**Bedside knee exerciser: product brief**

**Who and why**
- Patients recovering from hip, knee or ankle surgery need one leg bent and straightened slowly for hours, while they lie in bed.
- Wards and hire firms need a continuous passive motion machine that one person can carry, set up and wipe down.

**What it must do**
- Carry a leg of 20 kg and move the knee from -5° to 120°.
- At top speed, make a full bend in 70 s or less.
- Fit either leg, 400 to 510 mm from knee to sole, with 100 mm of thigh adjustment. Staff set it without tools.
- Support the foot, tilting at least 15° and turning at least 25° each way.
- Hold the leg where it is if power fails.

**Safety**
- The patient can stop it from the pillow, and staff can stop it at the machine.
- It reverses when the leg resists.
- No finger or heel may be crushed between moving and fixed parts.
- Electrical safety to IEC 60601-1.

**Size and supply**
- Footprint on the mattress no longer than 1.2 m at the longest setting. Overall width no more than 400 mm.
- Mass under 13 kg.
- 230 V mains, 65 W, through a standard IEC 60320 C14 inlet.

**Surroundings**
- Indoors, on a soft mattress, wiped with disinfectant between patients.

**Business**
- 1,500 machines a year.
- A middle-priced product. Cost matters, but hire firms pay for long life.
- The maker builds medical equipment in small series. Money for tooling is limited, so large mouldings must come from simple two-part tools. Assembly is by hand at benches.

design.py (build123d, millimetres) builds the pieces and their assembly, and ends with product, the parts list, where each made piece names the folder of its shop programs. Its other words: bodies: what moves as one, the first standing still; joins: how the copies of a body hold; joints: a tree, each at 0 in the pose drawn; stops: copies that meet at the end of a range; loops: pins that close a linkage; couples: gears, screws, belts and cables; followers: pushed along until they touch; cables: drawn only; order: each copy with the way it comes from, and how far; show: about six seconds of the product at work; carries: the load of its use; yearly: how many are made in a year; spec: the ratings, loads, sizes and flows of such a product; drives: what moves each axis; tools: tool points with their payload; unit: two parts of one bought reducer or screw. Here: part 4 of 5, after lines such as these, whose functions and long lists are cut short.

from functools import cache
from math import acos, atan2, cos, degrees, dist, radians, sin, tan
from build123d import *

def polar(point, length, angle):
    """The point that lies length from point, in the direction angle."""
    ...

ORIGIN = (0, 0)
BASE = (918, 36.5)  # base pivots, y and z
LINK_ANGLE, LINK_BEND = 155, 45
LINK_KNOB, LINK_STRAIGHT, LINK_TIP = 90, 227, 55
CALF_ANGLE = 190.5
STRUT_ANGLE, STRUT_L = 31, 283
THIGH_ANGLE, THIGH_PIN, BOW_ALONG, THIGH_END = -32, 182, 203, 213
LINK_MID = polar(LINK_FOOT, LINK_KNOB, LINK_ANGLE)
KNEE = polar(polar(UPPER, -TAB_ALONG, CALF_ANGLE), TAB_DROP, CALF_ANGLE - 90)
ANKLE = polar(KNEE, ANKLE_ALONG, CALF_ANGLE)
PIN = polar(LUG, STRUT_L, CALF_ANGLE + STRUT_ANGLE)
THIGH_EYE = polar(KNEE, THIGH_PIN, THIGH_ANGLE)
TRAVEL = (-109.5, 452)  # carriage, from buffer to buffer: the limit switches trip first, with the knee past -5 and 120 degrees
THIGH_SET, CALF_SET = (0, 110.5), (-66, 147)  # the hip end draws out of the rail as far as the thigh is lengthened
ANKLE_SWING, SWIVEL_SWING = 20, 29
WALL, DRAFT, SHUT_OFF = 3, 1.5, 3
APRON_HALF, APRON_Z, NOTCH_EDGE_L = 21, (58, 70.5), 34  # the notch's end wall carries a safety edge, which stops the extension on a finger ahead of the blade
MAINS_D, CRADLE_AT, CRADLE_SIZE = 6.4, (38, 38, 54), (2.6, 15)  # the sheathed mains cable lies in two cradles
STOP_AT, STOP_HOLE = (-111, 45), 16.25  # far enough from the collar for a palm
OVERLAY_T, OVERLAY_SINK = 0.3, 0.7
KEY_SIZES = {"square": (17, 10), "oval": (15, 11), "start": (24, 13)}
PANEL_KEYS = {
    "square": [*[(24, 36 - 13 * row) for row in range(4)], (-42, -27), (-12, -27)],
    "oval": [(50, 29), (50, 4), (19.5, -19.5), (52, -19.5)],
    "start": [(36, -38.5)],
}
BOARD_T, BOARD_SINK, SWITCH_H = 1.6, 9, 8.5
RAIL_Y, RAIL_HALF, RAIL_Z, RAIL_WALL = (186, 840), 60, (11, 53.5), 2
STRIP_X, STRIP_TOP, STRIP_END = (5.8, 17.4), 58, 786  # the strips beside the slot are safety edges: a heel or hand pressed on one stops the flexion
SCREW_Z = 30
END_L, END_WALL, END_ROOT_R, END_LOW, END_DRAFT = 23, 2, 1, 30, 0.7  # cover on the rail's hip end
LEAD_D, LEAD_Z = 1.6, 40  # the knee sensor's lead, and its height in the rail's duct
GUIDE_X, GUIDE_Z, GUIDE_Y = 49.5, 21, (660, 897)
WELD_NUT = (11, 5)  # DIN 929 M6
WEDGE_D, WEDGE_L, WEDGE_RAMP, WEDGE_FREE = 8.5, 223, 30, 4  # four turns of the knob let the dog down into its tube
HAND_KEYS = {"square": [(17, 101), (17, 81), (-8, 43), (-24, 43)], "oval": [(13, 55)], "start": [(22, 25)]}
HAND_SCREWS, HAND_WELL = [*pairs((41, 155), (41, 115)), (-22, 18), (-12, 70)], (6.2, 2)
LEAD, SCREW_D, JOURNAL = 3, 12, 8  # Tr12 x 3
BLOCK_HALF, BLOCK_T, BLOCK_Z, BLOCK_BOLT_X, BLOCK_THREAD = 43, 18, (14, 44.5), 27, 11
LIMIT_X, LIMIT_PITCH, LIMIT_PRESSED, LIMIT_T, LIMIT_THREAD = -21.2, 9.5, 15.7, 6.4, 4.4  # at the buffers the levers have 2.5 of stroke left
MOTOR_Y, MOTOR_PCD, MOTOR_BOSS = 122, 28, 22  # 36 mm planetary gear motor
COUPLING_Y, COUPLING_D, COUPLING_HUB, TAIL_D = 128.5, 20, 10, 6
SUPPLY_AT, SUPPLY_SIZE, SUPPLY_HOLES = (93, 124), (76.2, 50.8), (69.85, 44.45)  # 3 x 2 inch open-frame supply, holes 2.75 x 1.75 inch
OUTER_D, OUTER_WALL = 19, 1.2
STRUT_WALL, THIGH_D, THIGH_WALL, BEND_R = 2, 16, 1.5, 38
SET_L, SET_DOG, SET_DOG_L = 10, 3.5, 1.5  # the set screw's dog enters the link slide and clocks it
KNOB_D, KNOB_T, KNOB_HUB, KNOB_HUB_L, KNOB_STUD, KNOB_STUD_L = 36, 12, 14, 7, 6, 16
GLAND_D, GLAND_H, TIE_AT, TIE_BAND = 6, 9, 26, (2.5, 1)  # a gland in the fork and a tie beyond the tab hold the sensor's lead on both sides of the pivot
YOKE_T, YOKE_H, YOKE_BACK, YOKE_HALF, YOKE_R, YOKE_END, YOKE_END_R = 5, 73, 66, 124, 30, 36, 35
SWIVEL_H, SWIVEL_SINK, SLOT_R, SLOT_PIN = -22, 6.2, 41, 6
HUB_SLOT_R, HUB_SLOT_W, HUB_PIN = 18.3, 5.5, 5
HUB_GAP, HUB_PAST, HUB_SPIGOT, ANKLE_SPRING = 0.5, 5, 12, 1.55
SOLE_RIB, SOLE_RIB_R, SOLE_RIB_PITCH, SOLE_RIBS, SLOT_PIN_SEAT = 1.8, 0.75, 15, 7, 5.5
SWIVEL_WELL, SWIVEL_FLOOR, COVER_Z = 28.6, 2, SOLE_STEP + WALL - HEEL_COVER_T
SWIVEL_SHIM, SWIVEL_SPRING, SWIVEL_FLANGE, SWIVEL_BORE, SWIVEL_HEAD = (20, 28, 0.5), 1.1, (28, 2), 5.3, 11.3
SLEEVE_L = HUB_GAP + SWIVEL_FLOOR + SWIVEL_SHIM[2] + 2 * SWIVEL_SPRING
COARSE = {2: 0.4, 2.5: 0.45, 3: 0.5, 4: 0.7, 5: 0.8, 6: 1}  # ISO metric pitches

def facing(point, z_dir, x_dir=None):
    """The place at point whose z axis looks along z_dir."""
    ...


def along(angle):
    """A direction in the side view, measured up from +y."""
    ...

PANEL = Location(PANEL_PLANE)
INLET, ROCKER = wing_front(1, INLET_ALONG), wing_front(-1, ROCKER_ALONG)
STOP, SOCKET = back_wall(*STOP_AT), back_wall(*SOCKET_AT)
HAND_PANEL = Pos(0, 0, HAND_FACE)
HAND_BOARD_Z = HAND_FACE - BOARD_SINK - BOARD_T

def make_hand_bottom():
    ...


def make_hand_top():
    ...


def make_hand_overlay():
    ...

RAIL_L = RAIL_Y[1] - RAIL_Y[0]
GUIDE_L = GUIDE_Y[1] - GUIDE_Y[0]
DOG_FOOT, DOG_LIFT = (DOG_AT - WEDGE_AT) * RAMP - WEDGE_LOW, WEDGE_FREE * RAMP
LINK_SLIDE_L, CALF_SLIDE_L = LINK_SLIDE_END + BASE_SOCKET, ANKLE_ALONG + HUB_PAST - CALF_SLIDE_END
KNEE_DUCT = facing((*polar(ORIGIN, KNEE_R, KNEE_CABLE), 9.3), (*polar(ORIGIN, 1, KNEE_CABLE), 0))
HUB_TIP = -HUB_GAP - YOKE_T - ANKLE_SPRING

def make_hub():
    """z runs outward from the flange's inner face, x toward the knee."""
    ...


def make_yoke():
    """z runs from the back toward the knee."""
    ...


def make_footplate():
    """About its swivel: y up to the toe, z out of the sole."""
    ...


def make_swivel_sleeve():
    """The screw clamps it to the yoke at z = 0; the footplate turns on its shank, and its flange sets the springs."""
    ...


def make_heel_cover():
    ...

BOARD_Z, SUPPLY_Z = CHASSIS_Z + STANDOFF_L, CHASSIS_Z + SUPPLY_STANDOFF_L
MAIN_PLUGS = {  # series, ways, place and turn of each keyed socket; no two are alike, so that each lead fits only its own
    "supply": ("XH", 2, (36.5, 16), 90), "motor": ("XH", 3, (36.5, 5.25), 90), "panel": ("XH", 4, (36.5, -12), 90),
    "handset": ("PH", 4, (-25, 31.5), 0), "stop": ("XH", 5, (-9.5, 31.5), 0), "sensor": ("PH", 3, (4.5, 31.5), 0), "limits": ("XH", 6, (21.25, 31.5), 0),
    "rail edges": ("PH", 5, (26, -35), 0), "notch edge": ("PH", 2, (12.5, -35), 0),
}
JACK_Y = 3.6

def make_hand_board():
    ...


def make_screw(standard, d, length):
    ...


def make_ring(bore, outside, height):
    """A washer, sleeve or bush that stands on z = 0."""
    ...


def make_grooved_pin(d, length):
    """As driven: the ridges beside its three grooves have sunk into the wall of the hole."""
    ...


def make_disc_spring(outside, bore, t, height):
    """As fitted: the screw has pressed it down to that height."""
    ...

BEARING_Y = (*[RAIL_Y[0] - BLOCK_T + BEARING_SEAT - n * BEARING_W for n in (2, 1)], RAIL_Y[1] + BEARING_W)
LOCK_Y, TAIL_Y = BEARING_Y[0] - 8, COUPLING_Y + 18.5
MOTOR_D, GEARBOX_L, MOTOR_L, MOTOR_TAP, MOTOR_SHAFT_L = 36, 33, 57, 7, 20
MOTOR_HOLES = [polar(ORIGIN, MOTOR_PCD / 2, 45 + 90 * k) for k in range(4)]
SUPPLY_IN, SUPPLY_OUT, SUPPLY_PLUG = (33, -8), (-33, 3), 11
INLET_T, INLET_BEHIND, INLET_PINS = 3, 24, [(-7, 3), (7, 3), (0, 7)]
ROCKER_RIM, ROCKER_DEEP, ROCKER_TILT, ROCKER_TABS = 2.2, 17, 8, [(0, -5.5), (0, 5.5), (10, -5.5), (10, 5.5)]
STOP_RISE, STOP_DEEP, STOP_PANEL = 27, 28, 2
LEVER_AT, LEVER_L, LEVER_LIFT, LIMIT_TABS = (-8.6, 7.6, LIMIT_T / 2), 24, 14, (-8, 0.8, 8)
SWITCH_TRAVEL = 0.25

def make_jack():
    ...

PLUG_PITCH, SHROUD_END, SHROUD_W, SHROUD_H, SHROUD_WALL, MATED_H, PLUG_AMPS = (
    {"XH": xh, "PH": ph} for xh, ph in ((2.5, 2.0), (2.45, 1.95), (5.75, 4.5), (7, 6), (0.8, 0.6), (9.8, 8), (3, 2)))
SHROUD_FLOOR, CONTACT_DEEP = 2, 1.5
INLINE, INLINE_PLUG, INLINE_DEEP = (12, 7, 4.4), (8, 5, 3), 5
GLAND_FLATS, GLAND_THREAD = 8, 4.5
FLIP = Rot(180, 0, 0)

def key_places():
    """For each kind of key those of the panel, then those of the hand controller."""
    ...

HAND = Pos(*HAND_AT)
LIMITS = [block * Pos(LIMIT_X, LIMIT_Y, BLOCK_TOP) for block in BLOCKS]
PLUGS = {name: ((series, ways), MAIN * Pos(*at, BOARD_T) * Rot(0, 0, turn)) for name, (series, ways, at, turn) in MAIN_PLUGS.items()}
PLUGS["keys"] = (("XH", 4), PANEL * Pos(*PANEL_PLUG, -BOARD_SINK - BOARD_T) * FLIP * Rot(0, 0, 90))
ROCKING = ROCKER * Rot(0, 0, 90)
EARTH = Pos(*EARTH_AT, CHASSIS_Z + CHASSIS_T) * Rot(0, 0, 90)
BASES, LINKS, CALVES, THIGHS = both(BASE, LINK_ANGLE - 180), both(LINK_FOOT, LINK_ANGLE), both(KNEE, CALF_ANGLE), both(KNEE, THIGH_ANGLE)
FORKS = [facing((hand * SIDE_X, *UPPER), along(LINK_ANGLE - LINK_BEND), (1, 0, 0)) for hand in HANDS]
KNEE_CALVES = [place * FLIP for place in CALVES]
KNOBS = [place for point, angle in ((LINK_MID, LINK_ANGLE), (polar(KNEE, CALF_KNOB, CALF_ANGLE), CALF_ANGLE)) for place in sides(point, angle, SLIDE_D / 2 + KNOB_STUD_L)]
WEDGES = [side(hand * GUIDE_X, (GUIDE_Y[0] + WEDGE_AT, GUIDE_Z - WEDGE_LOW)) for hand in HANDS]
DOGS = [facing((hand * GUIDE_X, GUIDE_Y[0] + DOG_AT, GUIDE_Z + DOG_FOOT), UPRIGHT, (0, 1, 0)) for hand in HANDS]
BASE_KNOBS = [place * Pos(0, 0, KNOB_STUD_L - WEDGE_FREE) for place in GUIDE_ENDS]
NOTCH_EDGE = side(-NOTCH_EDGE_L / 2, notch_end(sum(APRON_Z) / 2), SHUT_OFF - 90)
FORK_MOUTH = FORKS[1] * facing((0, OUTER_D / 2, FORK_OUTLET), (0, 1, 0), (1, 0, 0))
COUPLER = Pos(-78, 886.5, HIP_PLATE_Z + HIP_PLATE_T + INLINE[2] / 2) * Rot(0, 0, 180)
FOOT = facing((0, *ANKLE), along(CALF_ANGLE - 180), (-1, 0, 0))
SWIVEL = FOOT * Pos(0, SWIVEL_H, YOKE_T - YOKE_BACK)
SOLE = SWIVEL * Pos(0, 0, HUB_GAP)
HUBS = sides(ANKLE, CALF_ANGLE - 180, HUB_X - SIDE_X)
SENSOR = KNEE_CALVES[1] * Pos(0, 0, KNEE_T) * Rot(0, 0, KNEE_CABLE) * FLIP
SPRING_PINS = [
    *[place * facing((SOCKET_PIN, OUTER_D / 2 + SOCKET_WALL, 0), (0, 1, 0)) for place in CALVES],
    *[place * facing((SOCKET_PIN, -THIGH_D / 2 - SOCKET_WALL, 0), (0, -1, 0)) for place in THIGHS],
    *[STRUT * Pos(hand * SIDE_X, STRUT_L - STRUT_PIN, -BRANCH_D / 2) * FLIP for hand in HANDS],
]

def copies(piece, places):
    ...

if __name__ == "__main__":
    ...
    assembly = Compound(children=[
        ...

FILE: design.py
        *copies(make_hub(), HUBS),  # Ankle hub
        *copies(make_ring(HUB_SPIGOT + 0.2, 31, HUB_GAP), [place * Pos(0, 0, -HUB_GAP) for place in HUBS]),  # Ankle friction washer
        *copies(make_disc_spring(25, 12.2, 1.25, ANKLE_SPRING), [place * Pos(0, 0, -HUB_GAP - YOKE_T) * FLIP for place in HUBS]),  # Ankle spring
        *copies(make_ring(6.4, 18, 1.6), [place * Pos(0, 0, HUB_TIP) * FLIP for place in HUBS]),  # Ankle washer
        *copies(make_screw("ISO7380", 6, 12), [place * Pos(0, 0, HUB_TIP - 1.6) * FLIP for place in HUBS]),  # Ankle screw
        *copies(make_grooved_pin(HUB_PIN, 10), [place * Pos(-HUB_SLOT_R, 0, 10 - HUB_GAP - YOKE_T) * FLIP for place in HUBS]),  # Ankle pin
        FOOT * make_yoke(),  # Yoke-1
        SOLE * make_footplate(),  # Footplate-1
        SOLE * Pos(0, SLOT_R, SLOT_PIN_SEAT - 10) * make_grooved_pin(SLOT_PIN, 10),  # Swivel pin-1
        SWIVEL * make_ring(HUB_SPIGOT + 0.2, 31, HUB_GAP),  # Swivel friction washer-1
        SOLE * Pos(0, 0, SWIVEL_FLOOR) * make_ring(*SWIVEL_SHIM),  # Swivel shim-1
        *copies(make_disc_spring(25, 12.2, 0.9, SWIVEL_SPRING), [SWIVEL * Pos(0, 0, SLEEVE_L - 2 * SWIVEL_SPRING), SWIVEL * Pos(0, 0, SLEEVE_L) * FLIP]),  # Swivel spring
        SWIVEL * make_swivel_sleeve(),  # Swivel sleeve-1
        SWIVEL * Pos(0, 0, SLEEVE_L + SWIVEL_FLANGE[1] - 0.05) * make_screw("ISO10642", 5, 16),  # Swivel screw-1
        SOLE * Pos(0, 0, COVER_Z) * make_heel_cover(),  # Heel cover-1
        HAND * make_hand_bottom(),  # Handset bottom-1
        HAND * make_hand_top(),  # Handset top-1
        HAND * HAND_PANEL * Pos(0, 0, -OVERLAY_SINK) * make_hand_overlay(),  # Handset overlay-1
        HAND * Pos(0, 0, HAND_BOARD_Z) * make_hand_board(),  # Handset board-1
        HAND * Pos(0, JACK_Y + 1, HAND_BOARD_Z) * Rot(0, 180, 0) * make_jack(),  # Handset jack-1
        *copies(make_screw("TAPPING", 2.9, 9.5), [HAND * Pos(*at, HAND_BOARD_Z - HAND_WELL[1]) * FLIP for at in HAND_SCREWS]),  # Handset screw
    ])


# ---------------------------------------------------------------- the product


def made(name, material, finish, folder=None):
    return {name: {"folder": folder or name.lower().replace(" ", "_"), "material": material, "finish": finish}}


def bought(name, what, material=None, finish=None, grams=None, **more):
    entry = {"bought": what, "material": material, "finish": finish, "grams": grams, **more}
    return {name: {key: value for key, value in entry.items() if value is not None}}


def thread(male, d, pitch, start, end):
    return {"male": male, "d": d, "pitch": pitch, "from": list(start), "to": list(end)}


STEEL, ALLOY, SHELL, DIECAST = "mild steel S235", "aluminium 6061-T6", "ABS V0", "aluminium A380"
WHITE, GREY, PALE, CHARCOAL = "#f1f1f1 plastic", "#a2a2a2 plastic", "#bdbdbd plastic", "#3c3c3c plastic"
GEAR_MOTOR, SCREW_SET = "planetary gear motor 36 mm, 24 V, 165 rpm, 1.1 N m, brushed, suppressed", "lead screw Tr12 x 3 with machined ends and bronze flange nut"
COUPLING, THRUST_BEARING = "jaw coupling 20 x 30, bores 8 and 6", "angular contact ball bearing 708 A, 8 x 22 x 7, 30 degrees, C0 1.5 kN"
KNOB, INDEX_KNOB = "six-lobed knob 36 with brass-tipped stud M6 x 16", "six-lobed knob 36 with stud M6 x 16 and coned dog point 4"
LIMIT, TACT = "limit microswitch 20 x 10 x 6.4 with long roller lever, 5 A, solder tabs", "tactile switch 6 x 6 x 8.5, surface mount, 3.5 N"
MAINS_SWITCH, STOP_BUTTON = "lit rocker switch 32 x 25, cut-out 30.2 x 22.2, 2-pole, 16 A, 230 V", "emergency stop button 16 mm, 30 mm head, twist release, 1 NC"
GX12, POT = "GX12 round panel socket with its nut, 4 pins, 5 A", "hollow-shaft potentiometer 10 k, 15 mm, 4 mm D bore, 340 degrees, with socket"
RUBBER_FOOT = "rubber foot 15 x 8, screw hole M3, 5 kg"
WAYS = {2: "two", 3: "three", 4: "four", 5: "five", 6: "six"}
PLUG_NAMES = {(series, ways): f"{'small ' * (series == 'PH')}{WAYS[ways]}-way".capitalize() for (series, ways), _ in PLUGS.values()}

PIECES = [
    made("Rail", "aluminium 6063-T6", "aluminium"), made("Carriage", "aluminium 6063-T6", "aluminium"), made("Shoe", "acetal (POM)", "white plastic"),
    made("Blade", STEEL, "chrome"), made("Clevis bush", "acetal (POM)", PALE), made("Bearing block", ALLOY, "aluminium"), made("Bearing retainer", STEEL, "zinc steel"),
    made("Motor bracket", "steel DC01", "zinc steel"), made("Chassis", STEEL, "zinc steel"), made("Hip chassis", STEEL, "zinc steel"), made("Pivot post", STEEL, "zinc steel"),
    made("Guide tube", STEEL, "zinc steel"), made("Wedge", STEEL, "zinc steel"), made("Index dog", STEEL, "zinc steel"), made("Rail end", "ABS", PALE),
    made("Control top", SHELL, WHITE), made("Control bottom", SHELL, GREY), made("Hip top", SHELL, WHITE), made("Hip bottom", SHELL, GREY),
    made("Handset top", "ABS", PALE), made("Handset bottom", "ABS", PALE), made("Panel overlay", "PET", "#8c8c8c plastic"), made("Handset overlay", "PET", "#8c8c8c plastic"),
    made("Window", "acrylic", "clear"),
    made("Main board", "FR4", "green plastic"), made("Panel board", "FR4", "green plastic"), made("Handset board", "FR4", "green plastic"),
    made("Base block", ALLOY, "aluminium"), made("Link slide", STEEL, "chrome"), made("Calf slide", STEEL, "chrome"), made("Guide plug", "brass C360", "brass"), made("Liner", "brass C360", "nickel"),
    made("Right rear link", STEEL, "chrome"), made("Left rear link", STEEL, "chrome"), made("Link fork", STEEL, "chrome"), made("Link stud", STEEL, "chrome"), made("Thigh stud", STEEL, "chrome"),
    made("Short link", STEEL, "chrome"), made("Calf tube", STEEL, "chrome"), made("Calf tab", STEEL, "chrome"), made("Strut", STEEL, "chrome"), made("Clevis", STEEL, "chrome"),
    made("Thigh tube", STEEL, "chrome"), made("Bow", STEEL, "chrome"), made("Right lug", "aluminium A356", "black paint"), made("Left lug", "aluminium A356", "black paint"),
    made("Knee calf half", DIECAST, "black paint"), made("Knee thigh half", DIECAST, "black paint"), made("Knee cap", "ABS", "black plastic"), made("Knee axle", "stainless steel 303", "stainless steel"),
    made("Ankle hub", ALLOY, "aluminium"), made("Yoke", "aluminium 5052-H32", "aluminium"), made("Footplate", "PA6-GF30", CHARCOAL), made("Swivel sleeve", STEEL, "zinc steel"), made("Heel cover", "ABS", CHARCOAL),
    *[bought(name, what) for name, what in {
        "Nut screw": "ISO10642 M4x12 with thread lock", "Rail screw": "ISO7380 M5x30", "Block screw": "ISO7380 M5x12 with thread lock", "Retainer screw": "ISO7380 M3x10 with thread lock", "Lock nut": "ISO4035 M8x1 with thread lock", "Limit screw": "ISO7045 M2x10",
        "Bearing inner ring": "BEARING 608", "Bearing outer ring": "BEARING 608", "Buffer": "FOOT 10x5", "Hip foot": "FOOT 20x3", "Tip foot": "FOOT 12x3", "Coupling screw": "ISO4026 M4x6 with thread lock", "Motor screw": "ISO7380 M3x6 with thread lock",
        "Standoff screw": "ISO7380 M3x6", "Standoff": "STANDOFF M3x8", "Supply standoff": "STANDOFF M3x10", "Earth stud": "STUD M4x10", "Earth nut": "ISO4032 M4", "Shell screw": "TAPPING 3.5x13", "Foot screw": "ISO7045 M3x10", "Inlet screw": "ISO10642 M3x10",
        "Inlet nut": "ISO4032 M3", "Panel screw": "TAPPING 2.9x8", "Handset screw": "TAPPING 2.9x9.5", "Hip screw": "ISO10642 M4x10 with nylon patch", "Fork pin": "ISO2338 6x18",
        "Cap screw": "ISO10642 M2.5x8", "Ankle screw": "ISO7380 M6x12 with nylon patch",
        "Swivel screw": "ISO10642 M5x16 with nylon patch", "Rail end screw": "ISO10642 M3x10", "Pivot screw": "ISO7380 M4x8 with thread lock",
        "Thigh stop screw": "ISO7045 M2.5x3 with thread lock", "Calf stop screw": "ISO7045 M2.5x6 with thread lock",
    }.items()],
    bought("Lead screw", SCREW_SET, "steel C45", "steel", 490, threads=[thread(True, JOURNAL, 1, (0, 0, LOCK_Y), (0, 0, BEARING_Y[0] + 1))]),
    bought("Lead nut", SCREW_SET, "phosphor bronze", "bronze", 42),
    bought("Thrust inner ring", THRUST_BEARING, "bearing steel 100Cr6", "steel", 4), bought("Thrust outer ring", THRUST_BEARING, "bearing steel 100Cr6", "steel", 8),
    bought("Gearbox", GEAR_MOTOR, "steel and zinc", "steel", 152, threads=[thread(False, 3, 0.5, (*at, 0), (*at, -MOTOR_TAP)) for at in MOTOR_HOLES]),
    bought("Motor", GEAR_MOTOR, "zinc steel", "grey zinc steel", 215), bought("Motor shaft", GEAR_MOTOR, "steel C45", "steel", 11),
    *[bought(name, COUPLING, "aluminium", "aluminium", 9, threads=[thread(False, 4, 0.7, (COUPLING_D / 2, 0, COUPLING_HUB / 2), (bore / 2, 0, COUPLING_HUB / 2))]) for name, bore in (("Motor hub", JOURNAL), ("Screw hub", TAIL_D))],
    bought("Spider", COUPLING, "polyurethane", "red plastic", 2),
    bought("Motor mount", "rubber grommet for an 8 mm hole, 8 x 5, 1.5 mm panel", "rubber", "black rubber", 0.5, flexible=True),
    bought("Mount washer", "large or penny washer ISO7093 M3, 9 x 0.8, zinc steel", "zinc steel", "zinc steel", 0.35),
    bought("Ankle washer", "large or penny washer ISO7093 M6, 18 x 1.6, zinc steel", "zinc steel", "zinc steel", 2.8),
    bought("Pivot washer", "large or penny washer ISO7093 M4, 12 x 1, zinc steel", "zinc steel", "zinc steel", 0.8),
    *[bought(name, f"self-adhesive safety edge switch 11.6 x 4.5 x {length}, sealed, closes at 10 N, 24 V, with 8k2 end resistor and two leads", "TPE", PALE, grams)
      for name, length, grams in (("Rail edge", STRIP_END - RAIL_Y[0], 28), ("Notch edge", NOTCH_EDGE_L, 2))],
    bought("Limit switch", LIMIT, "pbt", "black plastic", 1.6), bought("Limit lever", LIMIT, "stainless steel 301", "stainless steel", 0.3),
    bought("Power supply", "open-frame medical power supply 100-240 V to 24 V, 2.7 A, 65 W, with plugs", "FR4", "#2f6b3f plastic", 110),
    *[bought(f"{name} {part}", f"keyed connector JST {series}, {ways} ways, {PLUG_PITCH[series]} mm, {PLUG_AMPS[series]} A, {part}", "pa66", "#efe9d8 plastic", round(0.05 * PLUG_AMPS[series] * ways, 2))
      for (series, ways), name in PLUG_NAMES.items() for part in ("header", "plug")],
    bought("Earth terminal", "insulated crimp ring terminal M4, 1.5 mm2", "copper", "tinned", 0.7), bought("Earth washer", "serrated lock washer DIN 6798 A 4.3", "spring steel", "zinc steel", 0.15),
    bought("Foot", RUBBER_FOOT, "rubber", "black rubber", 1.2), bought("Foot washer", RUBBER_FOOT, "zinc steel", "zinc steel", 0.4),
    bought("Mains inlet", "IEC appliance inlet C14, 10 A, with two fuses T1A 250 V, screwed, 4.8 mm tabs", "pa6", "black plastic", 18),
    bought("Mains switch", MAINS_SWITCH, "pa66", "black plastic", 12), bought("Mains rocker", MAINS_SWITCH, "pc", "#2e8b2e plastic", 4),
    bought("Stop button body", STOP_BUTTON, "pa6", "black plastic", 5, threads=[thread(True, 16, 1, (0, 0, -9.5), (0, 0, -0.5))]), bought("Stop button head", STOP_BUTTON, "pa6", "red plastic", 6),
    bought("Stop button nut", STOP_BUTTON, "pa6", "grey plastic", 1.5, threads=[thread(False, 16, 1, (0, 0, -STOP_PANEL), (0, 0, -STOP_PANEL - 4))]), bought("Stop button contacts", STOP_BUTTON, "pa6", "grey plastic", 5),
    bought("Handset socket", GX12, "zinc alloy, nickel plated", "nickel", 6, threads=[thread(True, 12, 1, (0, 0, 0), (0, 0, 9.5))]),
    bought("Handset socket nut", GX12, "brass, nickel plated", "nickel", 1, threads=[thread(False, 12, 1, (0, 0, 0), (0, 0, 2))]),
    bought("Handset jack", "jack socket 3.5 mm, 4-pole, surface mount", "pa6, glass-filled", "black plastic", 0.4),
    bought("Display", "graphic LCD module 128 x 64 with backlight, 5 V, 30 mA", "glass", "#3f3f3f plastic", 22),
    bought("Key switch", TACT, "pa6", "black plastic", 0.25), bought("Key switch button", TACT, "pom", "grey plastic", 0.03),
    bought("Knee sensor", POT, "pbt", "#24408e plastic", 1.2), bought("Knee sensor rotor", POT, "pom", "white plastic", 0.2),
    *[entry for knob, stud, what in (("Knob", "Knob stud", KNOB), ("Base knob", "Base stud", KNOB), ("Index knob", "Index stud", INDEX_KNOB)) for entry in (
        bought(knob, what, "pa6", "black plastic", 13), bought(stud, what, "zinc steel", "zinc steel", 3.5, threads=[thread(True, KNOB_STUD, 1, (0, 0, 0), (0, 0, -KNOB_STUD_L))]))],
    bought("Guide nut", "hexagon weld nut DIN 929 M6", STEEL, "zinc steel", 3, threads=[thread(False, KNOB_STUD, 1, (0, 0, 0), (0, 0, WELD_NUT[1]))]),
    bought("Sensor plug", "keyed plug, 3 ways, 1.0 mm, 1 A, with crimp contacts", "pa66", "#efe9d8 plastic", 0.05),
    *[bought(f"Lead {part}", f"keyed in-line connector, 3 ways, 1.25 mm, 1 A, with crimp contacts, {part}", "pa66", "#efe9d8 plastic", grams) for part, grams in (("socket", 0.3), ("plug", 0.1))],
    bought("Clevis pin", "dowel pin 8 m6 x 24, ground, with centre holes", "steel C45", "steel", 9.4),
    bought("Blade pin", "slotted spring pin ISO 8752 4 x 16, heavy duty, 11.24 kN", "spring steel", "oiled spring steel", 0.9),
    bought("Swivel pin", "grooved pin ISO 8741 6 x 10, grooved for half its length", "free-cutting steel", "zinc steel", 2.2),
    bought("Ankle pin", "grooved pin ISO 8741 5 x 10, grooved for half its length", "free-cutting steel", "zinc steel", 1.5),
    bought("Socket pin", "slotted spring pin ISO 8752 3 x 10, heavy duty, 6.32 kN", "spring steel", "blackened steel", 0.3),
    bought("Calf pin", "slotted spring pin ISO 8752 3 x 4, heavy duty, 6.32 kN", "spring steel", "blackened steel", 0.12),
    bought("Small circlip", "shaft circlip DIN 471 8 x 0.8, groove 7.6 x 0.9", "spring steel", "blackened spring steel", 0.2, flexible=True),
    bought("Large circlip", "shaft circlip DIN 471 10 x 1, groove 9.6 x 1.1", "stainless spring steel 301", "stainless steel", 0.4, flexible=True),
    bought("Base bush", "flanged plain bush 8 x 10 x 4, flange 12, plastic", "filled pa6 with solid lubricant", "dark grey plastic", 0.2),
    bought("Knee bush", "flanged plain bush 8 x 10 x 5.5, flange 15, plastic", "filled pa6 with solid lubricant", "dark grey plastic", 0.4),
    bought("Short link bush", "wrapped composite bush 10 x 12 x 5", "steel, bronze and PTFE", "tinned", 1.2), bought("Tab bush", "wrapped composite bush 6 x 8 x 5", "steel, bronze and PTFE", "tinned", 0.8),
    bought("Base set screw", "set screw with dog point ISO 4028 M5 x 10, with thread lock", "alloy steel 45H", "blackened steel", 1, threads=[thread(True, 5, 0.8, (0, 0, 0), (0, 0, SET_DOG_L - SET_L))]),
    bought("Thigh plug", "ribbed end plug for tube 16 x 1.5", "polyethylene", PALE, 1, flexible=True),
    *[bought(f"{name} friction washer", "fibre friction washer 12.2 x 31 x 0.5", "vulcanised fibre", "#5a3a2a plastic", 0.6) for name in ("Ankle", "Swivel")],
    bought("Ankle spring", "disc spring to DIN 2093, 25 x 12.2 x 1.25, free height 1.95, 1750 N at the fitted 1.55", "spring steel 51CrV4", "phosphated, dark grey", 3.7),
    bought("Swivel spring", "disc spring to DIN 2093, 25 x 12.2 x 0.9, free height 1.6, 840 N at the fitted 1.1", "spring steel 51CrV4", "phosphated, dark grey", 2.6),
    bought("Shim", "shim washer DIN 988 8 x 14 x 1", "spring steel", "steel", 0.8), bought("Swivel shim", "shim washer DIN 988 20 x 28 x 0.5", "spring steel", "steel", 1.2),
    bought("Cable grommet", "rubber sleeve grommet 1.8 x 4 x 5", "rubber", "black rubber", 0.1),
    bought("Plug grommet", "rubber sleeve grommet 1.8 x 4 x 16", "rubber", "black rubber", 0.15),
    bought("Cable gland", "miniature cable gland M6 x 1, grips a cable of 1.5 to 3, with thread lock", "brass, nickel plated", "nickel", 3, threads=[thread(True, GLAND_D, 1, (0, 0, 0), (0, 0, -GLAND_THREAD))]),
    bought("Cable tie", "cable tie 2.5 x 100, nylon, 80 N", "pa66", PALE, 0.25, flexible=True),
]


def each(name, *numbers):
    return [f"{name}-{n}" for n in numbers]


def first(*names):
    return [f"{name}-1" for name in names]


def two(*names):
    return [copy for name in names for copy in each(name, 1, 2)]


def every(name, count):
    return each(name, *range(1, count + 1))


def spot(place, x=0.0, y=0.0, z=0.0):
    """A point of a placed piece, in the machine."""
    return [round(c, 3) for c in (place * Pos(x, y, z)).position]


def aim(place, x=0.0, y=0.0, z=1.0):
    """A direction of a placed piece, in the machine."""
    return [round(c, 6) for c in ((place * Pos(x, y, z)).position - place.position).normalized()]


ACROSS, TO_HIP, TO_NOSE, ABOVE, BELOW = [1, 0, 0], [0, 1, 0], [0, -1, 0], [0, 0, 1], [0, 0, -1]
SIDES = [(1, "right", ACROSS, [-1, 0, 0]), (2, "left", [-1, 0, 0], ACROSS)]  # number, name, outward, inward
UP_LINK, TO_FOOT, TO_KNEE, DOWN_THIGH = (list(along(angle)) for angle in (LINK_ANGLE, CALF_ANGLE, CALF_ANGLE - 180, THIGH_ANGLE))
KEYS = [n < len(PANEL_KEYS[kind]) for kind in KEY_SIZES for n in range(len(PANEL_KEYS[kind]) + len(HAND_KEYS[kind]))]  # whether it is on the panel
KEY_NUMBERS = {panel: [n + 1 for n, on_panel in enumerate(KEYS) if on_panel == panel] for panel in (True, False)}
THIGH_KNOBS, CALF_KNOBS, HIP_KNOBS = ([f"{name} {what} knob" for _, name, _, _ in SIDES] for what in ("thigh", "calf", "base"))
WEDGE_BODIES, DOG_BODIES = ([f"{name} {what}" for _, name, _, _ in SIDES] for what in ("wedge", "dog"))
KNOB_COPIES = [[f"{name}-{n}" for name in names] for names in (("Index knob", "Index stud"), ("Knob", "Knob stud"), ("Base knob", "Base stud")) for n in (1, 2)]
SOCKETS = {}
for plug_name, (plug_kind, _) in PLUGS.items():
    count = 1 + sum(other.startswith(PLUG_NAMES[plug_kind]) for other in SOCKETS.values())
    SOCKETS[plug_name] = f"{PLUG_NAMES[plug_kind]} {{}}-{count}"
HEADERS, PLUG_COPIES = ([SOCKETS[name].format(part) for name in MAIN_PLUGS] for part in ("header", "plug"))

BODIES = {
    "frame": [],
    "carriage": [*first("Carriage", "Blade", "Lead nut"), *every("Shoe", 4), *two("Blade pin", "Clevis bush", "Nut screw")],
    "screw": [*first("Lead screw", "Lock nut", "Small circlip", "Motor hub", "Screw hub", "Spider", "Motor shaft", "Bearing inner ring"), *two("Thrust inner ring", "Coupling screw")],
    "hip end": [*first("Hip chassis", "Hip bottom", "Hip top", "Cable grommet", "Lead socket", "Lead plug"), *every("Hip screw", 4), *each("Shell screw", 7, 8, 9, 10),
                *two("Pivot post", "Pivot washer", "Pivot screw", "Guide tube", "Guide nut", "Hip foot", "Tip foot")],
    "calf": [*first("Strut", "Clevis", "Clevis pin", "Right lug", "Left lug", "Knee sensor", "Sensor plug", "Cable tie"), *two("Calf tube", "Calf tab", "Tab bush", "Knee calf half", "Knee bush", "Calf pin", "Calf stop screw"),
             *each("Liner", 3, 4), *each("Socket pin", 3, 4), "Knee cap-2", "Cable grommet-2", *each("Cap screw", 3, 4)],
    "thigh": [*first("Bow", "Knee cap", "Knee sensor rotor"), *two("Thigh tube", "Thigh plug", "Thigh stud", "Knee thigh half", "Knee axle", "Shim", "Cap screw", "Socket pin"),
              *each("Small circlip", 2, 3), *each("Large circlip", 3, 4)],
    "short links": [*two("Short link"), *every("Short link bush", 4)],
    "base blocks": [*two("Base block", "Base set screw", "Link slide", "Guide plug"), *every("Base bush", 4), "Plug grommet-1"],
    "rear links": [*first("Right rear link", "Left rear link"), *two("Liner", "Link fork", "Fork pin", "Link stud", "Large circlip", "Thigh stop screw"), "Cable gland-1"],
    "shin": [*two("Calf slide", "Ankle hub", "Ankle friction washer", "Ankle spring", "Ankle washer", "Ankle screw"), *each("Guide plug", 3, 4)],
    "yoke": [*first("Yoke", "Swivel friction washer", "Swivel sleeve", "Swivel shim", "Swivel screw"), *two("Swivel spring", "Ankle pin")],
    "footplate": first("Footplate", "Swivel pin", "Heel cover"),
    **dict(zip(THIGH_KNOBS + CALF_KNOBS + HIP_KNOBS, KNOB_COPIES)),
    **{name: [copy] for name, copy in zip(WEDGE_BODIES + DOG_BODIES, two("Wedge", "Index dog"))},
    "foot limit": ["Limit lever-1"], "hip limit": ["Limit lever-2"], "rocker": ["Mains rocker-1"], "stop button": ["Stop button head-1"],
    **{f"key {n + 1}": [f"Key switch button-{n + 1}"] for n in range(len(KEYS))},
}


def joint(name, kind, on, moves, at, axis, span=None, **more):
    return {"name": name, "type": kind, "on": on, "moves": moves, "at": list(at), "axis": list(axis), **({"range": list(span)} if span else {}), **more}


def loosened(knobs, turns):
    return {name: 360 * turns for name in knobs}


def unwedged(mm):
    """The base knobs are turned back and let the wedges go by that much; the dogs follow them down."""
    return {**loosened(HIP_KNOBS, mm / COARSE[KNOB_STUD]), **dict.fromkeys(WEDGE_BODIES, mm)}


def setting(mm):
    """The thigh is that much longer, and the hip end is drawn out as far."""
    return {"thigh length": mm, "base length": mm}


LEVER_SWING, STOP_STROKE, ADULT = 14, 4, 50
JOINTS = [
    # With a longer calf the heel may come down on the rail's safety edges first, and these end the flexion: at the longest calf, at 114 degrees with the thigh at 50 and at 100 with the thigh at 110
    joint("carriage", "slide", "frame", "carriage", (0, PIN[0], SCREW_Z), TO_HIP, TRAVEL, after=setting(ADULT)),
    joint("screw", "hinge", "frame", "screw", (0, BEARING_Y[1], SCREW_Z), TO_HIP),
    joint("strut pivot", "hinge", "carriage", "calf", (0, *PIN), ACROSS),
    joint("knee", "hinge", "calf", "thigh", (0, *KNEE), ACROSS),
    joint("short link", "hinge", "thigh", "short links", (0, *THIGH_EYE), ACROSS),
    # The base locks every 10 mm up to 110, where the dogs enter their seats, and is set to the same tick as the thigh; one stepless range
    joint("base length", "slide", "frame", "hip end", (0, RAIL_Y[1], GUIDE_Z), TO_HIP, THIGH_SET, after={**unwedged(WEDGE_FREE), "thigh length": 0, "carriage": 2 * THIGH_SET[1]}, holds_by=["Index dog-1", "Rail-1"]),
    joint("base pivot", "hinge", "hip end", "base blocks", (0, *BASE), ACROSS),
    # The thigh locks every 10 mm up to 110, where the dogs enter the index holes, and the stop lies just beyond; one stepless range
    joint("thigh length", "slide", "base blocks", "rear links", (0, *LINK_MID), UP_LINK, THIGH_SET, after={**loosened(THIGH_KNOBS, 3), "base length": 0, "carriage": 0}, holds_by=["Index stud-1", "Link slide-1"]),
    joint("calf length", "slide", "calf", "shin", (0, *ANKLE), TO_FOOT, CALF_SET, after=loosened(CALF_KNOBS, 0.5), holds_by=["Knob stud-1", "Calf slide-1"]),
    joint("ankle", "hinge", "shin", "yoke", (0, *ANKLE), ACROSS, (-ANKLE_SWING, ANKLE_SWING), holds_by=["Ankle friction washer-1", "Yoke-1"]),
    joint("swivel", "hinge", "yoke", "footplate", spot(SWIVEL), aim(SWIVEL), (-SWIVEL_SWING, SWIVEL_SWING), holds_by=["Swivel friction washer-1", "Footplate-1"]),
    *[joint(name, "screw", on, name, spot(place), aim(place), (0, 360 * KNOB_STUD_L), pitch=COARSE[KNOB_STUD], comes_out=True)
      for name, on, place in zip(THIGH_KNOBS + CALF_KNOBS + HIP_KNOBS, ["rear links"] * 2 + ["calf"] * 2 + ["hip end"] * 2, KNOBS + BASE_KNOBS)],
    *[joint(name, "slide", "hip end", name, spot(place), TO_HIP, (0, WEDGE_FREE), after=loosened([knob], WEDGE_FREE), holds_by=[f"Base stud-{n}", f"Wedge-{n}"])
      for n, (name, knob, place) in enumerate(zip(WEDGE_BODIES, HIP_KNOBS, WEDGES), 1)],
    *[joint(name, "slide", "hip end", name, spot(place), BELOW, (0, DOG_LIFT)) for name, place in zip(DOG_BODIES, DOGS)],
    *[joint(name, "hinge", "frame", name, spot(place, *LEVER_AT), aim(place, z=-1), (0, LEVER_SWING)) for name, place in zip(("foot limit", "hip limit"), LIMITS)],
    joint("rocker", "hinge", "frame", "rocker", spot(ROCKING, z=ROCKER_RIM / 2), aim(ROCKING, 0, 1, 0), (0, 2 * ROCKER_TILT), holds_by=["Mains rocker-1", "Mains switch-1"]),
    joint("stop button", "slide", "frame", "stop button", spot(STOP), aim(STOP, z=-1), (0, STOP_STROKE), holds_by=["Stop button head-1", "Stop button body-1"]),
    # A key keeps no setting: the dome in its switch pushes it back
    *[joint(f"key {n + 1}", "slide", "frame", f"key {n + 1}", spot(place), aim(place, z=-1), (0, SWITCH_TRAVEL), holds_by=[f"Key switch button-{n + 1}", f"Key switch-{n + 1}"]) for n, place in enumerate(key_places())],
]

STOPS = [{"joint": name, "at": at, "between": between} for name, at, between in [
    ("carriage", TRAVEL[0], ["Carriage-1", "Buffer-1"]), ("carriage", TRAVEL[1], ["Lead nut-1", "Buffer-3"]),
    ("thigh length", THIGH_SET[0], ["Liner-1", "Base block-1"]), ("thigh length", THIGH_SET[1], ["Thigh stop screw-1", "Link slide-1"]),
    *[("base length", at, ["Guide tube-1", "Bearing block-2"]) for at in THIGH_SET],
    *[(name, at, [f"Wedge-{n}", f"{part}-{n}"]) for n, name in enumerate(WEDGE_BODIES, 1) for at, part in ((0, "Index dog"), (WEDGE_FREE, "Guide nut"))],
    ("calf length", CALF_SET[0], ["Ankle hub-1", "Right lug-1"]), ("calf length", CALF_SET[1], ["Calf slide-1", "Calf stop screw-1"]),
    *[("ankle", way * ANKLE_SWING, ["Ankle pin-1", "Ankle hub-1"]) for way in (-1, 1)], *[("swivel", way * SWIVEL_SWING, ["Swivel pin-1", "Yoke-1"]) for way in (-1, 1)],
]]


def joins(kind, *groups):
    """Each group is two lists of copies, or a list and the one copy that they all join."""
    return [[a, b, kind] for these, those in groups for a, b in zip(these, those * len(these) if len(those) == 1 else those)]


LINK_COPIES, LUG_COPIES = first("Right rear link", "Left rear link"), first("Right lug", "Left lug")
CLINCHED = [*every("Standoff", 8), *every("Supply standoff", 4), "Earth stud-1"]

JOINS = [
    # TIG welds, dressed before the plating
    *joins("weld", (two("Pivot post", "Guide tube"), ["Hip chassis-1"]), (two("Guide nut"), two("Guide tube")), (two("Link fork"), LINK_COPIES), (two("Link stud"), LINK_COPIES), (two("Calf tab"), two("Calf tube")),
           (["Clevis-1"], ["Strut-1"]), (two("Thigh tube"), ["Bow-1"]), (two("Thigh stud"), two("Thigh tube"))),
    # retaining compound in the sockets, pressure-sensitive film under the flat pieces and the safety edges, rubber adhesive on the grommets
    *joins("glue", (LUG_COPIES, two("Calf tube")), (LUG_COPIES, ["Strut-1"]), (two("Knee calf half"), two("Calf tube")), (two("Knee thigh half"), two("Thigh tube")), (two("Ankle hub"), two("Calf slide")),
           (two("Base block"), two("Link slide")), (two("Rail edge"), ["Rail-1"]), (["Heel cover-1"], ["Footplate-1"]), (["Lead socket-1"], ["Hip chassis-1"]),
           (every("Guide plug", 4), two("Link slide", "Calf slide")), (every("Liner", 4), LINK_COPIES + two("Calf tube")),
           (first("Panel overlay", "Window", "Notch edge"), ["Control top-1"]), (["Handset overlay-1", "Window-2"], ["Handset top-1"]), (two("Hip foot", "Tip foot"), ["Hip bottom-1"]),
           (each("Buffer", 1, 2), ["Bearing block-1"]), (each("Buffer", 3, 4), ["Bearing block-2"]), (["Knee sensor-1"], ["Knee cap-2"]),
           ([*two("Cable grommet"), "Plug grommet-1"], ["Hip chassis-1", "Knee calf half-2", "Guide plug-2"])),
    *joins("tie", (["Cable tie-1"], ["Calf tube-2"])),
    # The shoes are also captive in the rail, and the plastic bushes between the pieces on either side
    *joins("press", (every("Shoe", 4), ["Carriage-1"]), (two("Blade pin"), ["Carriage-1"]), (two("Clevis bush"), ["Blade-1"]), (["Clevis pin-1"], ["Clevis-1"]), (CLINCHED, ["Chassis-1"]),
           (every("Base bush", 4), each("Base block", 1, 1, 2, 2)), (two("Fork pin"), two("Link fork")), (two("Tab bush"), two("Calf tab")), (every("Short link bush", 4), two("Short link") * 2), (two("Knee bush"), two("Knee calf half")), (two("Knee axle"), two("Knee thigh half")),
           (two("Calf pin") + every("Socket pin", 4), two("Knee calf half", "Knee thigh half") + LUG_COPIES), (two("Thigh plug"), two("Thigh tube")), (["Swivel pin-1"], ["Footplate-1"]), (two("Ankle pin"), ["Yoke-1"]),
           ([*PLUG_COPIES, SOCKETS["keys"].format("plug")], [*HEADERS, SOCKETS["keys"].format("header")]), (first("Sensor plug", "Lead plug"), first("Knee sensor", "Lead socket"))),
    *joins("snap", (first("Control bottom", "Control top"), ["Mains switch-1"])),
    *joins("solder", (HEADERS, ["Main board-1"]), ([SOCKETS["keys"].format("header"), "Display-1", *each("Key switch", *KEY_NUMBERS[True])], ["Panel board-1"]),
           (["Handset jack-1", "Display-2", *each("Key switch", *KEY_NUMBERS[False])], ["Handset board-1"])),
]


def put(names, way=None, travel=30):
    names = [names] if isinstance(names, str) else names
    return {"put": names, "from": way, "travel": travel} if way else {"put": names}


def group(name, *steps):
    return {"group": name, "steps": list(steps)}


def flipped(way):
    return [-c for c in way]


def from_outside(name, travel=30, numbers=(1, 2)):
    """The right and the left copy, each from its own side."""
    return [put(f"{name}-{n}", out, travel) for n, (_, _, out, _) in zip(numbers, SIDES)]


def on_left(name, step):
    """A step that only the side with the sensor cable has."""
    return [step] if name == "left" else []


def switches(panel):
    return [copy for n in KEY_NUMBERS[panel] for copy in (f"Key switch-{n}", f"Key switch button-{n}")]


def rings(kind, n):
    return [f"{kind} inner ring-{n}", f"{kind} outer ring-{n}"]


PANEL_OUT, PANEL_IN, SOLE_OUT = aim(PANEL), aim(PANEL, z=-1), aim(SWIVEL)
UP_STRUT = list(along(CALF_ANGLE + STRUT_ANGLE - 180))
LID_PLUGS = [SOCKETS[name].format("plug") for name in ("handset", "stop", "notch edge")]
ORDER = [
    # the rail and its screw drive
    group("blade", put("Blade-1"), *from_outside("Clevis bush", 10)),
    group("carriage", put("Carriage-1"), put(each("Shoe", 1, 2), SIDES[0][2], 10), put(each("Shoe", 3, 4), SIDES[1][2], 10), put("@blade", ABOVE), put(two("Blade pin"), ACROSS),
          put(first("Lead screw", "Lead nut"), TO_HIP, 300), put(two("Nut screw"), TO_HIP)),
    group("foot block", put("Bearing block-1"), put(each("Buffer", 1, 2), TO_HIP), put(rings("Thrust", 2), TO_NOSE), put(rings("Thrust", 1), TO_NOSE)),
    group("rail", put("Rail-1"), put(two("Rail edge"), ABOVE), put("@carriage", TO_NOSE, RAIL_L + 30),
          put("@foot block", TO_NOSE, 60), put(every("Rail screw", 4), TO_NOSE, 40), put("Lock nut-1", TO_NOSE), put("Bearing retainer-1", TO_NOSE), put(two("Retainer screw"), TO_NOSE)),
    group("hip block", put("Bearing block-2"), put(each("Buffer", 3, 4), TO_NOSE)),
    # the hip block drops between the flats of the guide tubes; the rail goes on while the wedges are back and the dogs lie sunk in the tubes
    put("Hip chassis-1"), *from_outside("Pivot post"), put(two("Guide tube"), ABOVE), put(two("Guide nut"), TO_HIP), put("Cable grommet-1", flipped(ACROSS), 10), put("Lead socket-1", ABOVE),
    put(two("Wedge"), TO_NOSE, GUIDE_L), put(two("Index dog"), ABOVE, 15), put("@hip block", ABOVE, 40),
    {**put("@rail", TO_NOSE, GUIDE_L), "aside": {**dict.fromkeys(two("Wedge"), [0, WEDGE_FREE, 0]), **dict.fromkeys(two("Index dog"), [0, 0, -DOG_LIFT])}},
    put(each("Rail screw", 5, 6, 7, 8), TO_HIP, 40), put(rings("Bearing", 1), TO_HIP), put("Small circlip-1", TO_HIP, 20),
    put(first("Motor hub", "Screw hub", "Spider"), TO_NOSE), put("Coupling screw-2", ABOVE),
    # the chassis with the motor
    group("motor", put("Motor bracket-1"), put(every("Motor mount", 4), ABOVE, 10), put(first("Gearbox", "Motor", "Motor shaft"), TO_NOSE), put(every("Motor screw", 4), TO_HIP)),
    group("chassis", put("Chassis-1"), put(CLINCHED, BELOW, 15), put("@motor", ABOVE), put(every("Mount washer", 4), ABOVE), put(every("Standoff screw", 4), ABOVE)),
    put("@chassis", TO_NOSE, 70), put(two("Block screw"), BELOW), put("Coupling screw-1", ABOVE),
    *[put([f"Limit switch-{n}", f"Limit lever-{n}"], way, 25) for n, way in ((1, TO_NOSE), (2, TO_HIP))], put(every("Limit screw", 4), ABOVE),
    {"put": ["Rail end-1"], "path": [[0, 0, 2], [0, 30, 2]]}, put(two("Rail end screw"), TO_HIP),
    # electrics
    group("main board", put("Main board-1"), put(HEADERS, ABOVE)), put(["@main board"], ABOVE, 40), put("Power supply-1", ABOVE, 40), put(each("Standoff screw", *range(5, 13)), ABOVE, 40),
    put([plug for plug in PLUG_COPIES if plug not in LID_PLUGS], ABOVE), *[put(copy, ABOVE) for copy in first("Earth terminal", "Earth washer", "Earth nut")],
    # shells; the lid is plugged in while it is held open, and the mains switch takes its leads through the opening before it is snapped in
    group("control bottom", put("Control bottom-1"), put("Mains inlet-1", aim(INLET), 40), put(two("Inlet nut"), aim(INLET, z=-1), 10), put(two("Inlet screw"), aim(INLET))),
    put("@control bottom", BELOW, 70), put([*every("Foot", 4), *every("Foot washer", 4)], BELOW), put(every("Foot screw", 4), BELOW),
    put("Handset socket-1", aim(SOCKET, z=-1), 12), put("Handset socket nut-1", aim(SOCKET)), put(LID_PLUGS, ABOVE),
    group("panel board", put("Panel board-1"), put([*switches(True), "Display-1"], PANEL_OUT), put(SOCKETS["keys"].format("header"), PANEL_IN)),
    group("control top", put("Control top-1"), put(first("Stop button body", "Stop button head"), aim(STOP)), put("Stop button nut-1", aim(STOP, z=-1), 15), put("Stop button contacts-1", aim(STOP, z=-1), 15),
          put("@panel board", PANEL_IN, 50), put(every("Panel screw", 6), PANEL_IN), put(SOCKETS["keys"].format("plug"), PANEL_IN), put("Window-1", PANEL_OUT), put("Panel overlay-1", PANEL_OUT),
          put("Notch edge-1", aim(NOTCH_EDGE, 0, 1, 0), 45)),
    put("@control top", ABOVE, 70), put(every("Shell screw", 6), BELOW, 70), put(first("Mains switch", "Mains rocker"), aim(ROCKER), 35),
    put("Hip bottom-1", BELOW, 60), put(every("Hip screw", 4), BELOW), put(two("Hip foot", "Tip foot"), BELOW),
    # rear links; the sensor's lead is threaded through the left one with bare contacts, which are then clipped into its two plugs
    *[step for n, name, out, inward in SIDES for step in (
        group(f"{name} link", put(LINK_COPIES[n - 1]), put(f"Link fork-{n}", aim(FORKS[n - 1])), put(f"Link stud-{n}", out), *on_left(name, put("Cable gland-1", aim(FORK_MOUTH), 8))),
        group(f"{name} base", put(f"Base block-{n}"), put(f"Base bush-{2 * n - 1}", SIDES[0][2], 15), put(f"Base bush-{2 * n}", SIDES[1][2], 15), put(f"Link slide-{n}", UP_LINK),
              put(f"Base set screw-{n}", list(along(LINK_ANGLE + 90)), 20), put(f"Liner-{n}", UP_LINK, LINK_SLIDE_L), put(f"Guide plug-{n}", UP_LINK), *on_left(name, put("Plug grommet-1", UP_LINK)),
              put(f"@{name} link", UP_LINK, LINK_SLIDE_L), put(f"Thigh stop screw-{n}", inward, 15)),
        put(f"@{name} base", out), put(f"Pivot washer-{n}", out), put(f"Pivot screw-{n}", out))],
    put("Lead plug-1", aim(COUPLER, 1, 0, 0), 6), {"put": ["Hip top-1"], "path": [[0, 0, 50], [0, -200, 50]]}, put(each("Shell screw", 7, 8, 9, 10), BELOW, 70),
    # the leg frame
    *[group(f"{name} calf tube", put(f"Calf tube-{n}"), put(f"Calf tab-{n}", list(along(CALF_ANGLE + 90))), put(f"Tab bush-{n}", out, 15)) for n, name, out, _ in SIDES],
    group("thigh", put("Bow-1"), put(two("Thigh tube"), flipped(DOWN_THIGH)), *from_outside("Thigh stud"), put(two("Thigh plug"), DOWN_THIGH), put(two("Knee thigh half"), flipped(DOWN_THIGH)),
          put(two("Socket pin"), aim(SPRING_PINS[2]), 15)),
    group("leg", put("Strut-1"), put("Clevis-1", flipped(UP_STRUT)), put(LUG_COPIES, UP_STRUT), put(each("Socket pin", 3, 4), aim(SPRING_PINS[4]), 15),
          *[put(f"@{name} calf tube", TO_KNEE, 80) for _, name, _, _ in SIDES], put(two("Knee calf half"), TO_KNEE), put(two("Calf pin"), aim(SPRING_PINS[0]), 15), put(two("Knee bush"), ACROSS, 15),
          put("Cable grommet-2", aim(KNEE_CALVES[1] * KNEE_DUCT), 8),
          {"put": ["@thigh"], "path": [[1.5, 0, 0], [1.5, *polar(ORIGIN, 60, THIGH_ANGLE)]]}, put(two("Knee axle"), ACROSS), put(two("Shim"), flipped(ACROSS), 15), put(each("Small circlip", 2, 3), flipped(ACROSS), 15),
          put("Knee cap-1", ACROSS, 15), put(each("Cap screw", 1, 2), ACROSS)),
    put("@leg", ABOVE, 80), *from_outside("Fork pin"), put("Clevis pin-1", ACROSS),
    group("sensor", put("Knee cap-2"), put(first("Knee sensor", "Knee sensor rotor"), ACROSS, 15), put("Sensor plug-1", aim(SENSOR, 1, 0, 0), 8)),
    put("@sensor", flipped(ACROSS), 15), put(each("Cap screw", 3, 4), flipped(ACROSS)), {"put": ["Cable tie-1"], "in_place": "tied"},
    *[step for n, name, out, _ in SIDES for step in (
        group(f"{name} short link", put(f"Short link-{n}"), put(each("Short link bush", n, n + 2), out, 15)), put(f"@{name} short link", out), put(each("Large circlip", n, n + 2), out, 15))],
    # the foot unit
    group("footplate", put("Footplate-1"), put("Swivel pin-1", flipped(SOLE_OUT), 15)),
    group("foot", put("Yoke-1"), *[step for n, _, out, inward in SIDES for step in (
        put(f"Ankle pin-{n}", inward, 15), put(f"Ankle friction washer-{n}", out), put(f"Ankle hub-{n}", out), *[put(f"Ankle {part}-{n}", inward) for part in ("spring", "washer", "screw")])],
          put("Swivel friction washer-1", SOLE_OUT), put("@footplate", SOLE_OUT), *[put(copy, SOLE_OUT) for copy in ("Swivel shim-1", *two("Swivel spring"), *first("Swivel sleeve", "Swivel screw", "Heel cover"))],
          put(two("Calf slide"), TO_KNEE, 40), put(each("Liner", 3, 4), TO_KNEE, CALF_SLIDE_L), put(each("Guide plug", 3, 4), TO_KNEE)),
    put("@foot", TO_FOOT, CALF_SLIDE_L), *[put(f"Calf stop screw-{n}", inward, 15) for n, _, _, inward in SIDES], *[put(knob, aim(place)) for knob, place in zip(KNOB_COPIES, KNOBS + BASE_KNOBS)],
    # the hand controller
    group("handset board", put("Handset board-1"), put([*switches(False), "Display-2"], ABOVE), put("Handset jack-1", BELOW)),
    group("handset", put("Handset top-1"), put("@handset board", BELOW), put("Handset bottom-1", BELOW), put(every("Handset screw", 6), BELOW),
          put("Window-2", ABOVE), put("Handset overlay-1", ABOVE)),
    put("@handset", ABOVE, 50),
]


def wire(d, colour, *corners):
    """A cable through those corners, each a point of the frame or (body, point), bent round them at a little over three diameters."""
    bodies, points = zip(*[(c[0], Vector(*c[1])) if isinstance(c[0], str) else ("frame", Vector(*c)) for c in corners])
    ways = [(b - a).normalized() for a, b in zip(points, points[1:])]
    through = [(bodies[0], points[0], ways[0])]
    for body, point, come, go in zip(bodies[1:], points[1:], ways, ways[1:]):
        lead = 3.3 * d * tan(radians(come.get_angle(go)) / 2)
        through += [(body, point - come * lead, come), (body, point + go * lead, go)] if lead > 0.3 else [(body, point, go)]
    through.append((bodies[-1], points[-1], ways[-1]))
    return {"d": d, "finish": f"{colour} plastic", "through": [[body, [round(c, 2) for c in point], [round(c, 4) for c in way]] for body, point, way in through]}


def contact(name, way):
    """Where a wire enters a plug, so many ways from its middle."""
    (series, _), place = PLUGS[name]
    return spot(place, way * PLUG_PITCH[series], 0, MATED_H[series] - CONTACT_DEEP)


def rising(name, z, way=0.0):
    """The two corners of a wire that rises from one way of a plug to that height."""
    x, y, top = contact(name, way)
    return (x, y, top), (x, y, z)


def tab(place, at, z, lead):
    """The two corners of a wire that leaves a tab at the back of a unit."""
    return spot(place, *at, z), spot(place, *at, z - lead)


def sheath(hand):
    """The corners of the mains cable on one side, outward."""
    _, y, z = CRADLE_AT
    return (hand * 58, y, z), (hand * 68, y + 20, z - 10)


def stripped(hand, n, length):
    """The two corners of a core where it leaves the sheath."""
    mouth = facing(sheath(hand)[1], Vector(sheath(hand)[1]) - Vector(sheath(hand)[0]), (hand, 0, 1))
    return [spot(mouth, *polar(ORIGIN, 1.5, 45 + 90 * n), z) for z in (0, length)]


def coil(body, place_at, start):
    """The corners of a retractile coil that opens out of an axis and closes into it again; place_at gives the places along that axis."""
    points = []
    for angle in range(0, 360 * COIL_TURNS + 1, 45):
        opened, closed = (sin(radians(min(90, part / COIL_RAMP * 90))) for part in (angle, 360 * COIL_TURNS - angle))
        place = place_at(start + COIL_PITCH * angle / 360 + COIL_LEAD * (1 + opened - closed))
        points.append((body, spot(place, 0, *polar(ORIGIN, COIL_R * opened * closed, angle))))
    return points


def in_duct(y):
    return Pos(-GUIDE_X, y, LEAD_Z) * Rot(0, 0, 90)


def in_link(length):
    """The place on the left rear link's axis, that far from its foot."""
    straight = LINK_STRAIGHT - BEND_R * tan(radians(LINK_BEND / 2))
    angle = min(LINK_BEND, degrees((length - straight) / BEND_R))
    return LINKS[1] * Pos(straight, -BEND_R) * Rot(0, 0, -angle) * Pos(length - straight - radians(angle) * BEND_R, BEND_R)


def supply_wire(plug, dy, z):
    x, y = SUPPLY_AT[0] + plug[0], SUPPLY_AT[1] + plug[1] + dy
    return (x, y, z), (x, y, SUPPLY_Z + BOARD_T + SUPPLY_PLUG)


def service_loop(x, y, z):
    return (-105, y, 36), (-105, y, 45), (x, y, 45), (x, y, z)


def limit_tab(n, x, lead):
    return spot(LIMITS[n], x, -9.3 - lead, LIMIT_T / 2), spot(LIMITS[n], x, -9.3, LIMIT_T / 2)


def hip_limit_wire(way, x, z, tab_x):
    """From its plug, along the corner of the rail's duct and over the hip block, to the side of its tab."""
    end_x, end_y, _ = spot(LIMITS[1], tab_x, -8)
    return wire(1.6, "yellow", *rising("limits", z - 6, way - 2), (x, 176 + 6 * way, z), (x, end_y, z), (end_x - 0.25, end_y, z))


INLET_TAB, ROCKER_TAB, LIMIT_Z = -INLET_BEHIND - 8, -ROCKER_DEEP - 9, BLOCK_Z[1] + LIMIT_T / 2
COIL_R, COIL_TURNS, COIL_PITCH, COIL_RAMP, COIL_LEAD, COIL_Y = 7.4, 6, 2.1, 225, 12, 680
SUPPLY_X, EDGE_Z, BY_FORK = SUPPLY_AT[0] + SUPPLY_IN[0], (RAIL_Z[1] + STRIP_TOP) / 2, OUTER_D / 2 + 3
MOTOR_TAB = MOTOR_Y - GEARBOX_L - MOTOR_L - 6
FOUR_WAYS, CUPS = (-1.5, -0.5, 0.5, 1.5), [polar(ORIGIN, 2.7, angle) for angle in (225, 135, 315, 45)]

# Supplies
#   mains 100-240 V, 0.8 A: C14 inlet with two T1A fuses, two-pole rocker, power supply; the earth goes to a stud of its own in the chassis, and from there through the screws to the rail
#     live and neutral cross to the rocker and back in one sheathed four-core cable, so that two layers part them from all low-voltage pieces
#   24 V, 2.7 A: power supply to the main board (XH, 3 A)
#   5 V, 0.5 A: converter on the main board, for its controller, the knee sensor, the key panel and the hand controller
#   plugs on the main board: XH for the supply (2 ways), the motor (3), the key panel (4), the stop button (5) and both limit switches (6), with the spare ways empty;
#     the smaller PH, at 5 V only, for the notch edge (2), the knee sensor (3), the hand controller (4) and both rail edges (5)
# Drive, sensors and stops
#   motor, 24 V, 1.3 A rated: DRV8870 bridge on the main board, limited to 1.56 A; its shunt gives the force at which the motion reverses, by a limit that follows the knee angle; the screw locks itself while its nut is sound
#   stop button: its break contact lies in the bridge's 24 V feed, and behind it the contact of a relay that holds itself in by the voltage across its own coil
#   patient's stop: the hand controller's start key pulls down the line that holds the relay in; so does its own controller if the main one falls silent, and so does a pulled plug
#     the hold is lost 2 ms later, moving or at rest, and the main controller sees it go; only a new start pulls the relay in again
#   limit switches: break contacts in the motor's lead, each with a diode that passes only the way back; the hip one by the rail's duct
#   safety edges: two leads each to a comparator at the bridge's inputs; those on the rail block flexion, pressed or with a broken lead, and the one in the notch blocks extension
#   knee sensor: 5 V, wiper and ground to an analogue input and to comparators, which block the bridge past -6 and 121 degrees and on an open wiper
#     one lead runs by the rail's duct to a plug in the hip housing, a second by the left base block and rear link to a plug in the sensor; each has a retractile coil for its slide
#     between the fork's gland and the tie on the calf tube the second lies in a loose loop over the pivot's axis
#   key panel: 5 V, ground and a serial pair; hand controller: 5 V, ground, one serial line and the relay's line, through the GX12 socket
CABLES = [
    wire(MAINS_D, "white", *sheath(-1)[::-1], *sheath(1)),
    *[wire(2, colour, *stripped(-1, n, bare), *tab(ROCKING, ROCKER_TABS[k], ROCKER_TAB, lead)[::-1])
      for n, bare, k, lead, colour in ((0, 14, 3, 14, "grey"), (1, 18, 1, 18, "blue"), (2, 16, 2, 8, "black"), (3, 4, 0, 8, "brown"))],
    *[wire(2, colour, *stripped(1, n, 6 + 2 * n), *tab(INLET, INLET_PINS[k], INLET_TAB, 10)[::-1]) for n, k, colour in ((2, 0, "brown"), (1, 1, "blue"))],
    *[wire(2, colour, *stripped(1, n, 6 + 2 * n), (84, y - 10, z), (SUPPLY_X, y, z), *supply_wire(SUPPLY_IN, dy, z)) for n, y, z, dy, colour in ((0, 92, 43, -4, "black"), (3, 98, 47, 4, "grey"))],
    wire(2.2, "green", *tab(INLET, INLET_PINS[2], INLET_TAB, 19), spot(EARTH, 0, -25, 2.1), spot(EARTH, 0, -17, 2.1)),
    *[wire(1.6, colour, *rising("supply", 46, way), *supply_wire(SUPPLY_OUT, 3 + 4 * way, 46)) for way, colour in ((-0.5, "red"), (0.5, "black"))],
    *[wire(1.6, colour, *rising("motor", 38 - 4 * way, 2 * way), (-38, 112 + 4 * way, 38 - 4 * way), (-25 - 4 * way, 92, 32 - 5 * way), (-25 - 4 * way, 16 - 5 * way, SCREW_Z), (24 * way, 16 - 5 * way, SCREW_Z), (24 * way, MOTOR_TAB, SCREW_Z))
      for way, colour in ((-0.5, "red"), (0.5, "black"))],
    *[wire(1.6, "orange", *rising("stop", 52 - 4 * way, 2 * way), (-100 - 4 * way, 96 + 6 * way, 52 - 4 * way), (STOP_AT[0] - 4.4, 96 + 6 * way, 52 - 4 * way), *tab(STOP, (-4.4, 13.3 * way), -STOP_DEEP - 6, 16)[::-1]) for way in (-0.5, 0.5)],
    *[wire(1.6, "white", *rising("limits", LIMIT_Z - 5 * (way > 0), way + 2), *limit_tab(0, x, 11 + 6 * way)) for way, x in ((-0.5, LIMIT_TABS[0]), (0.5, LIMIT_TABS[2]))],
    hip_limit_wire(-0.5, -38, 50.1, LIMIT_TABS[0]), hip_limit_wire(0.5, -35.5, LIMIT_Z, LIMIT_TABS[2]),
    *[wire(1, "violet", *rising("rail edges", 51 + way, way + (0.5 if way > 0 else -0.5)), (-52 + 3 * way, 140 - 2 * way, 53), (x + 3 * (way % 2 - 1), 160, EDGE_Z), (x + 3 * (way % 2 - 1), RAIL_Y[0], EDGE_Z))
      for way in FOUR_WAYS for x in [sum(STRIP_X) / 2 * (1 if way > 0 else -1)]],
    *[wire(1, "pink", *rising("notch edge", 40.5, way), (-74 - 2 * way, 120, 40.5), (-55 - 2 * way, 150 + 2 * way, 55), (x, 168 + way, 55), (x, y, 55), (x, y, z))
      for way in (-0.5, 0.5) for x, y, z in [spot(NOTCH_EDGE, (STRIP_X[1] - STRIP_X[0]) / 2, 2.2, 1.5 - 1.4 * way)]],
    *[wire(1.3, "grey", *rising("panel", 36, way), *service_loop(*contact("keys", -way))) for way in FOUR_WAYS],
    *[wire(1.3, "grey", *rising("handset", 34, way), (-104, 157 - 2 * way, 34), *tab(SOCKET, cup, -WALL - 10, 9)[::-1]) for way, cup in zip(FOUR_WAYS, CUPS)],
    wire(LEAD_D, "grey", *rising("sensor", LEAD_Z), (-70, 162, LEAD_Z), spot(in_duct(172)), *coil("frame", in_duct, COIL_Y),
         *[("hip end", at) for at in (spot(in_duct(RAIL_Y[1] + END_L + 6)), spot(COUPLER, INLINE_DEEP - INLINE[0] - 6), spot(COUPLER, INLINE_DEEP - INLINE[0]))]),
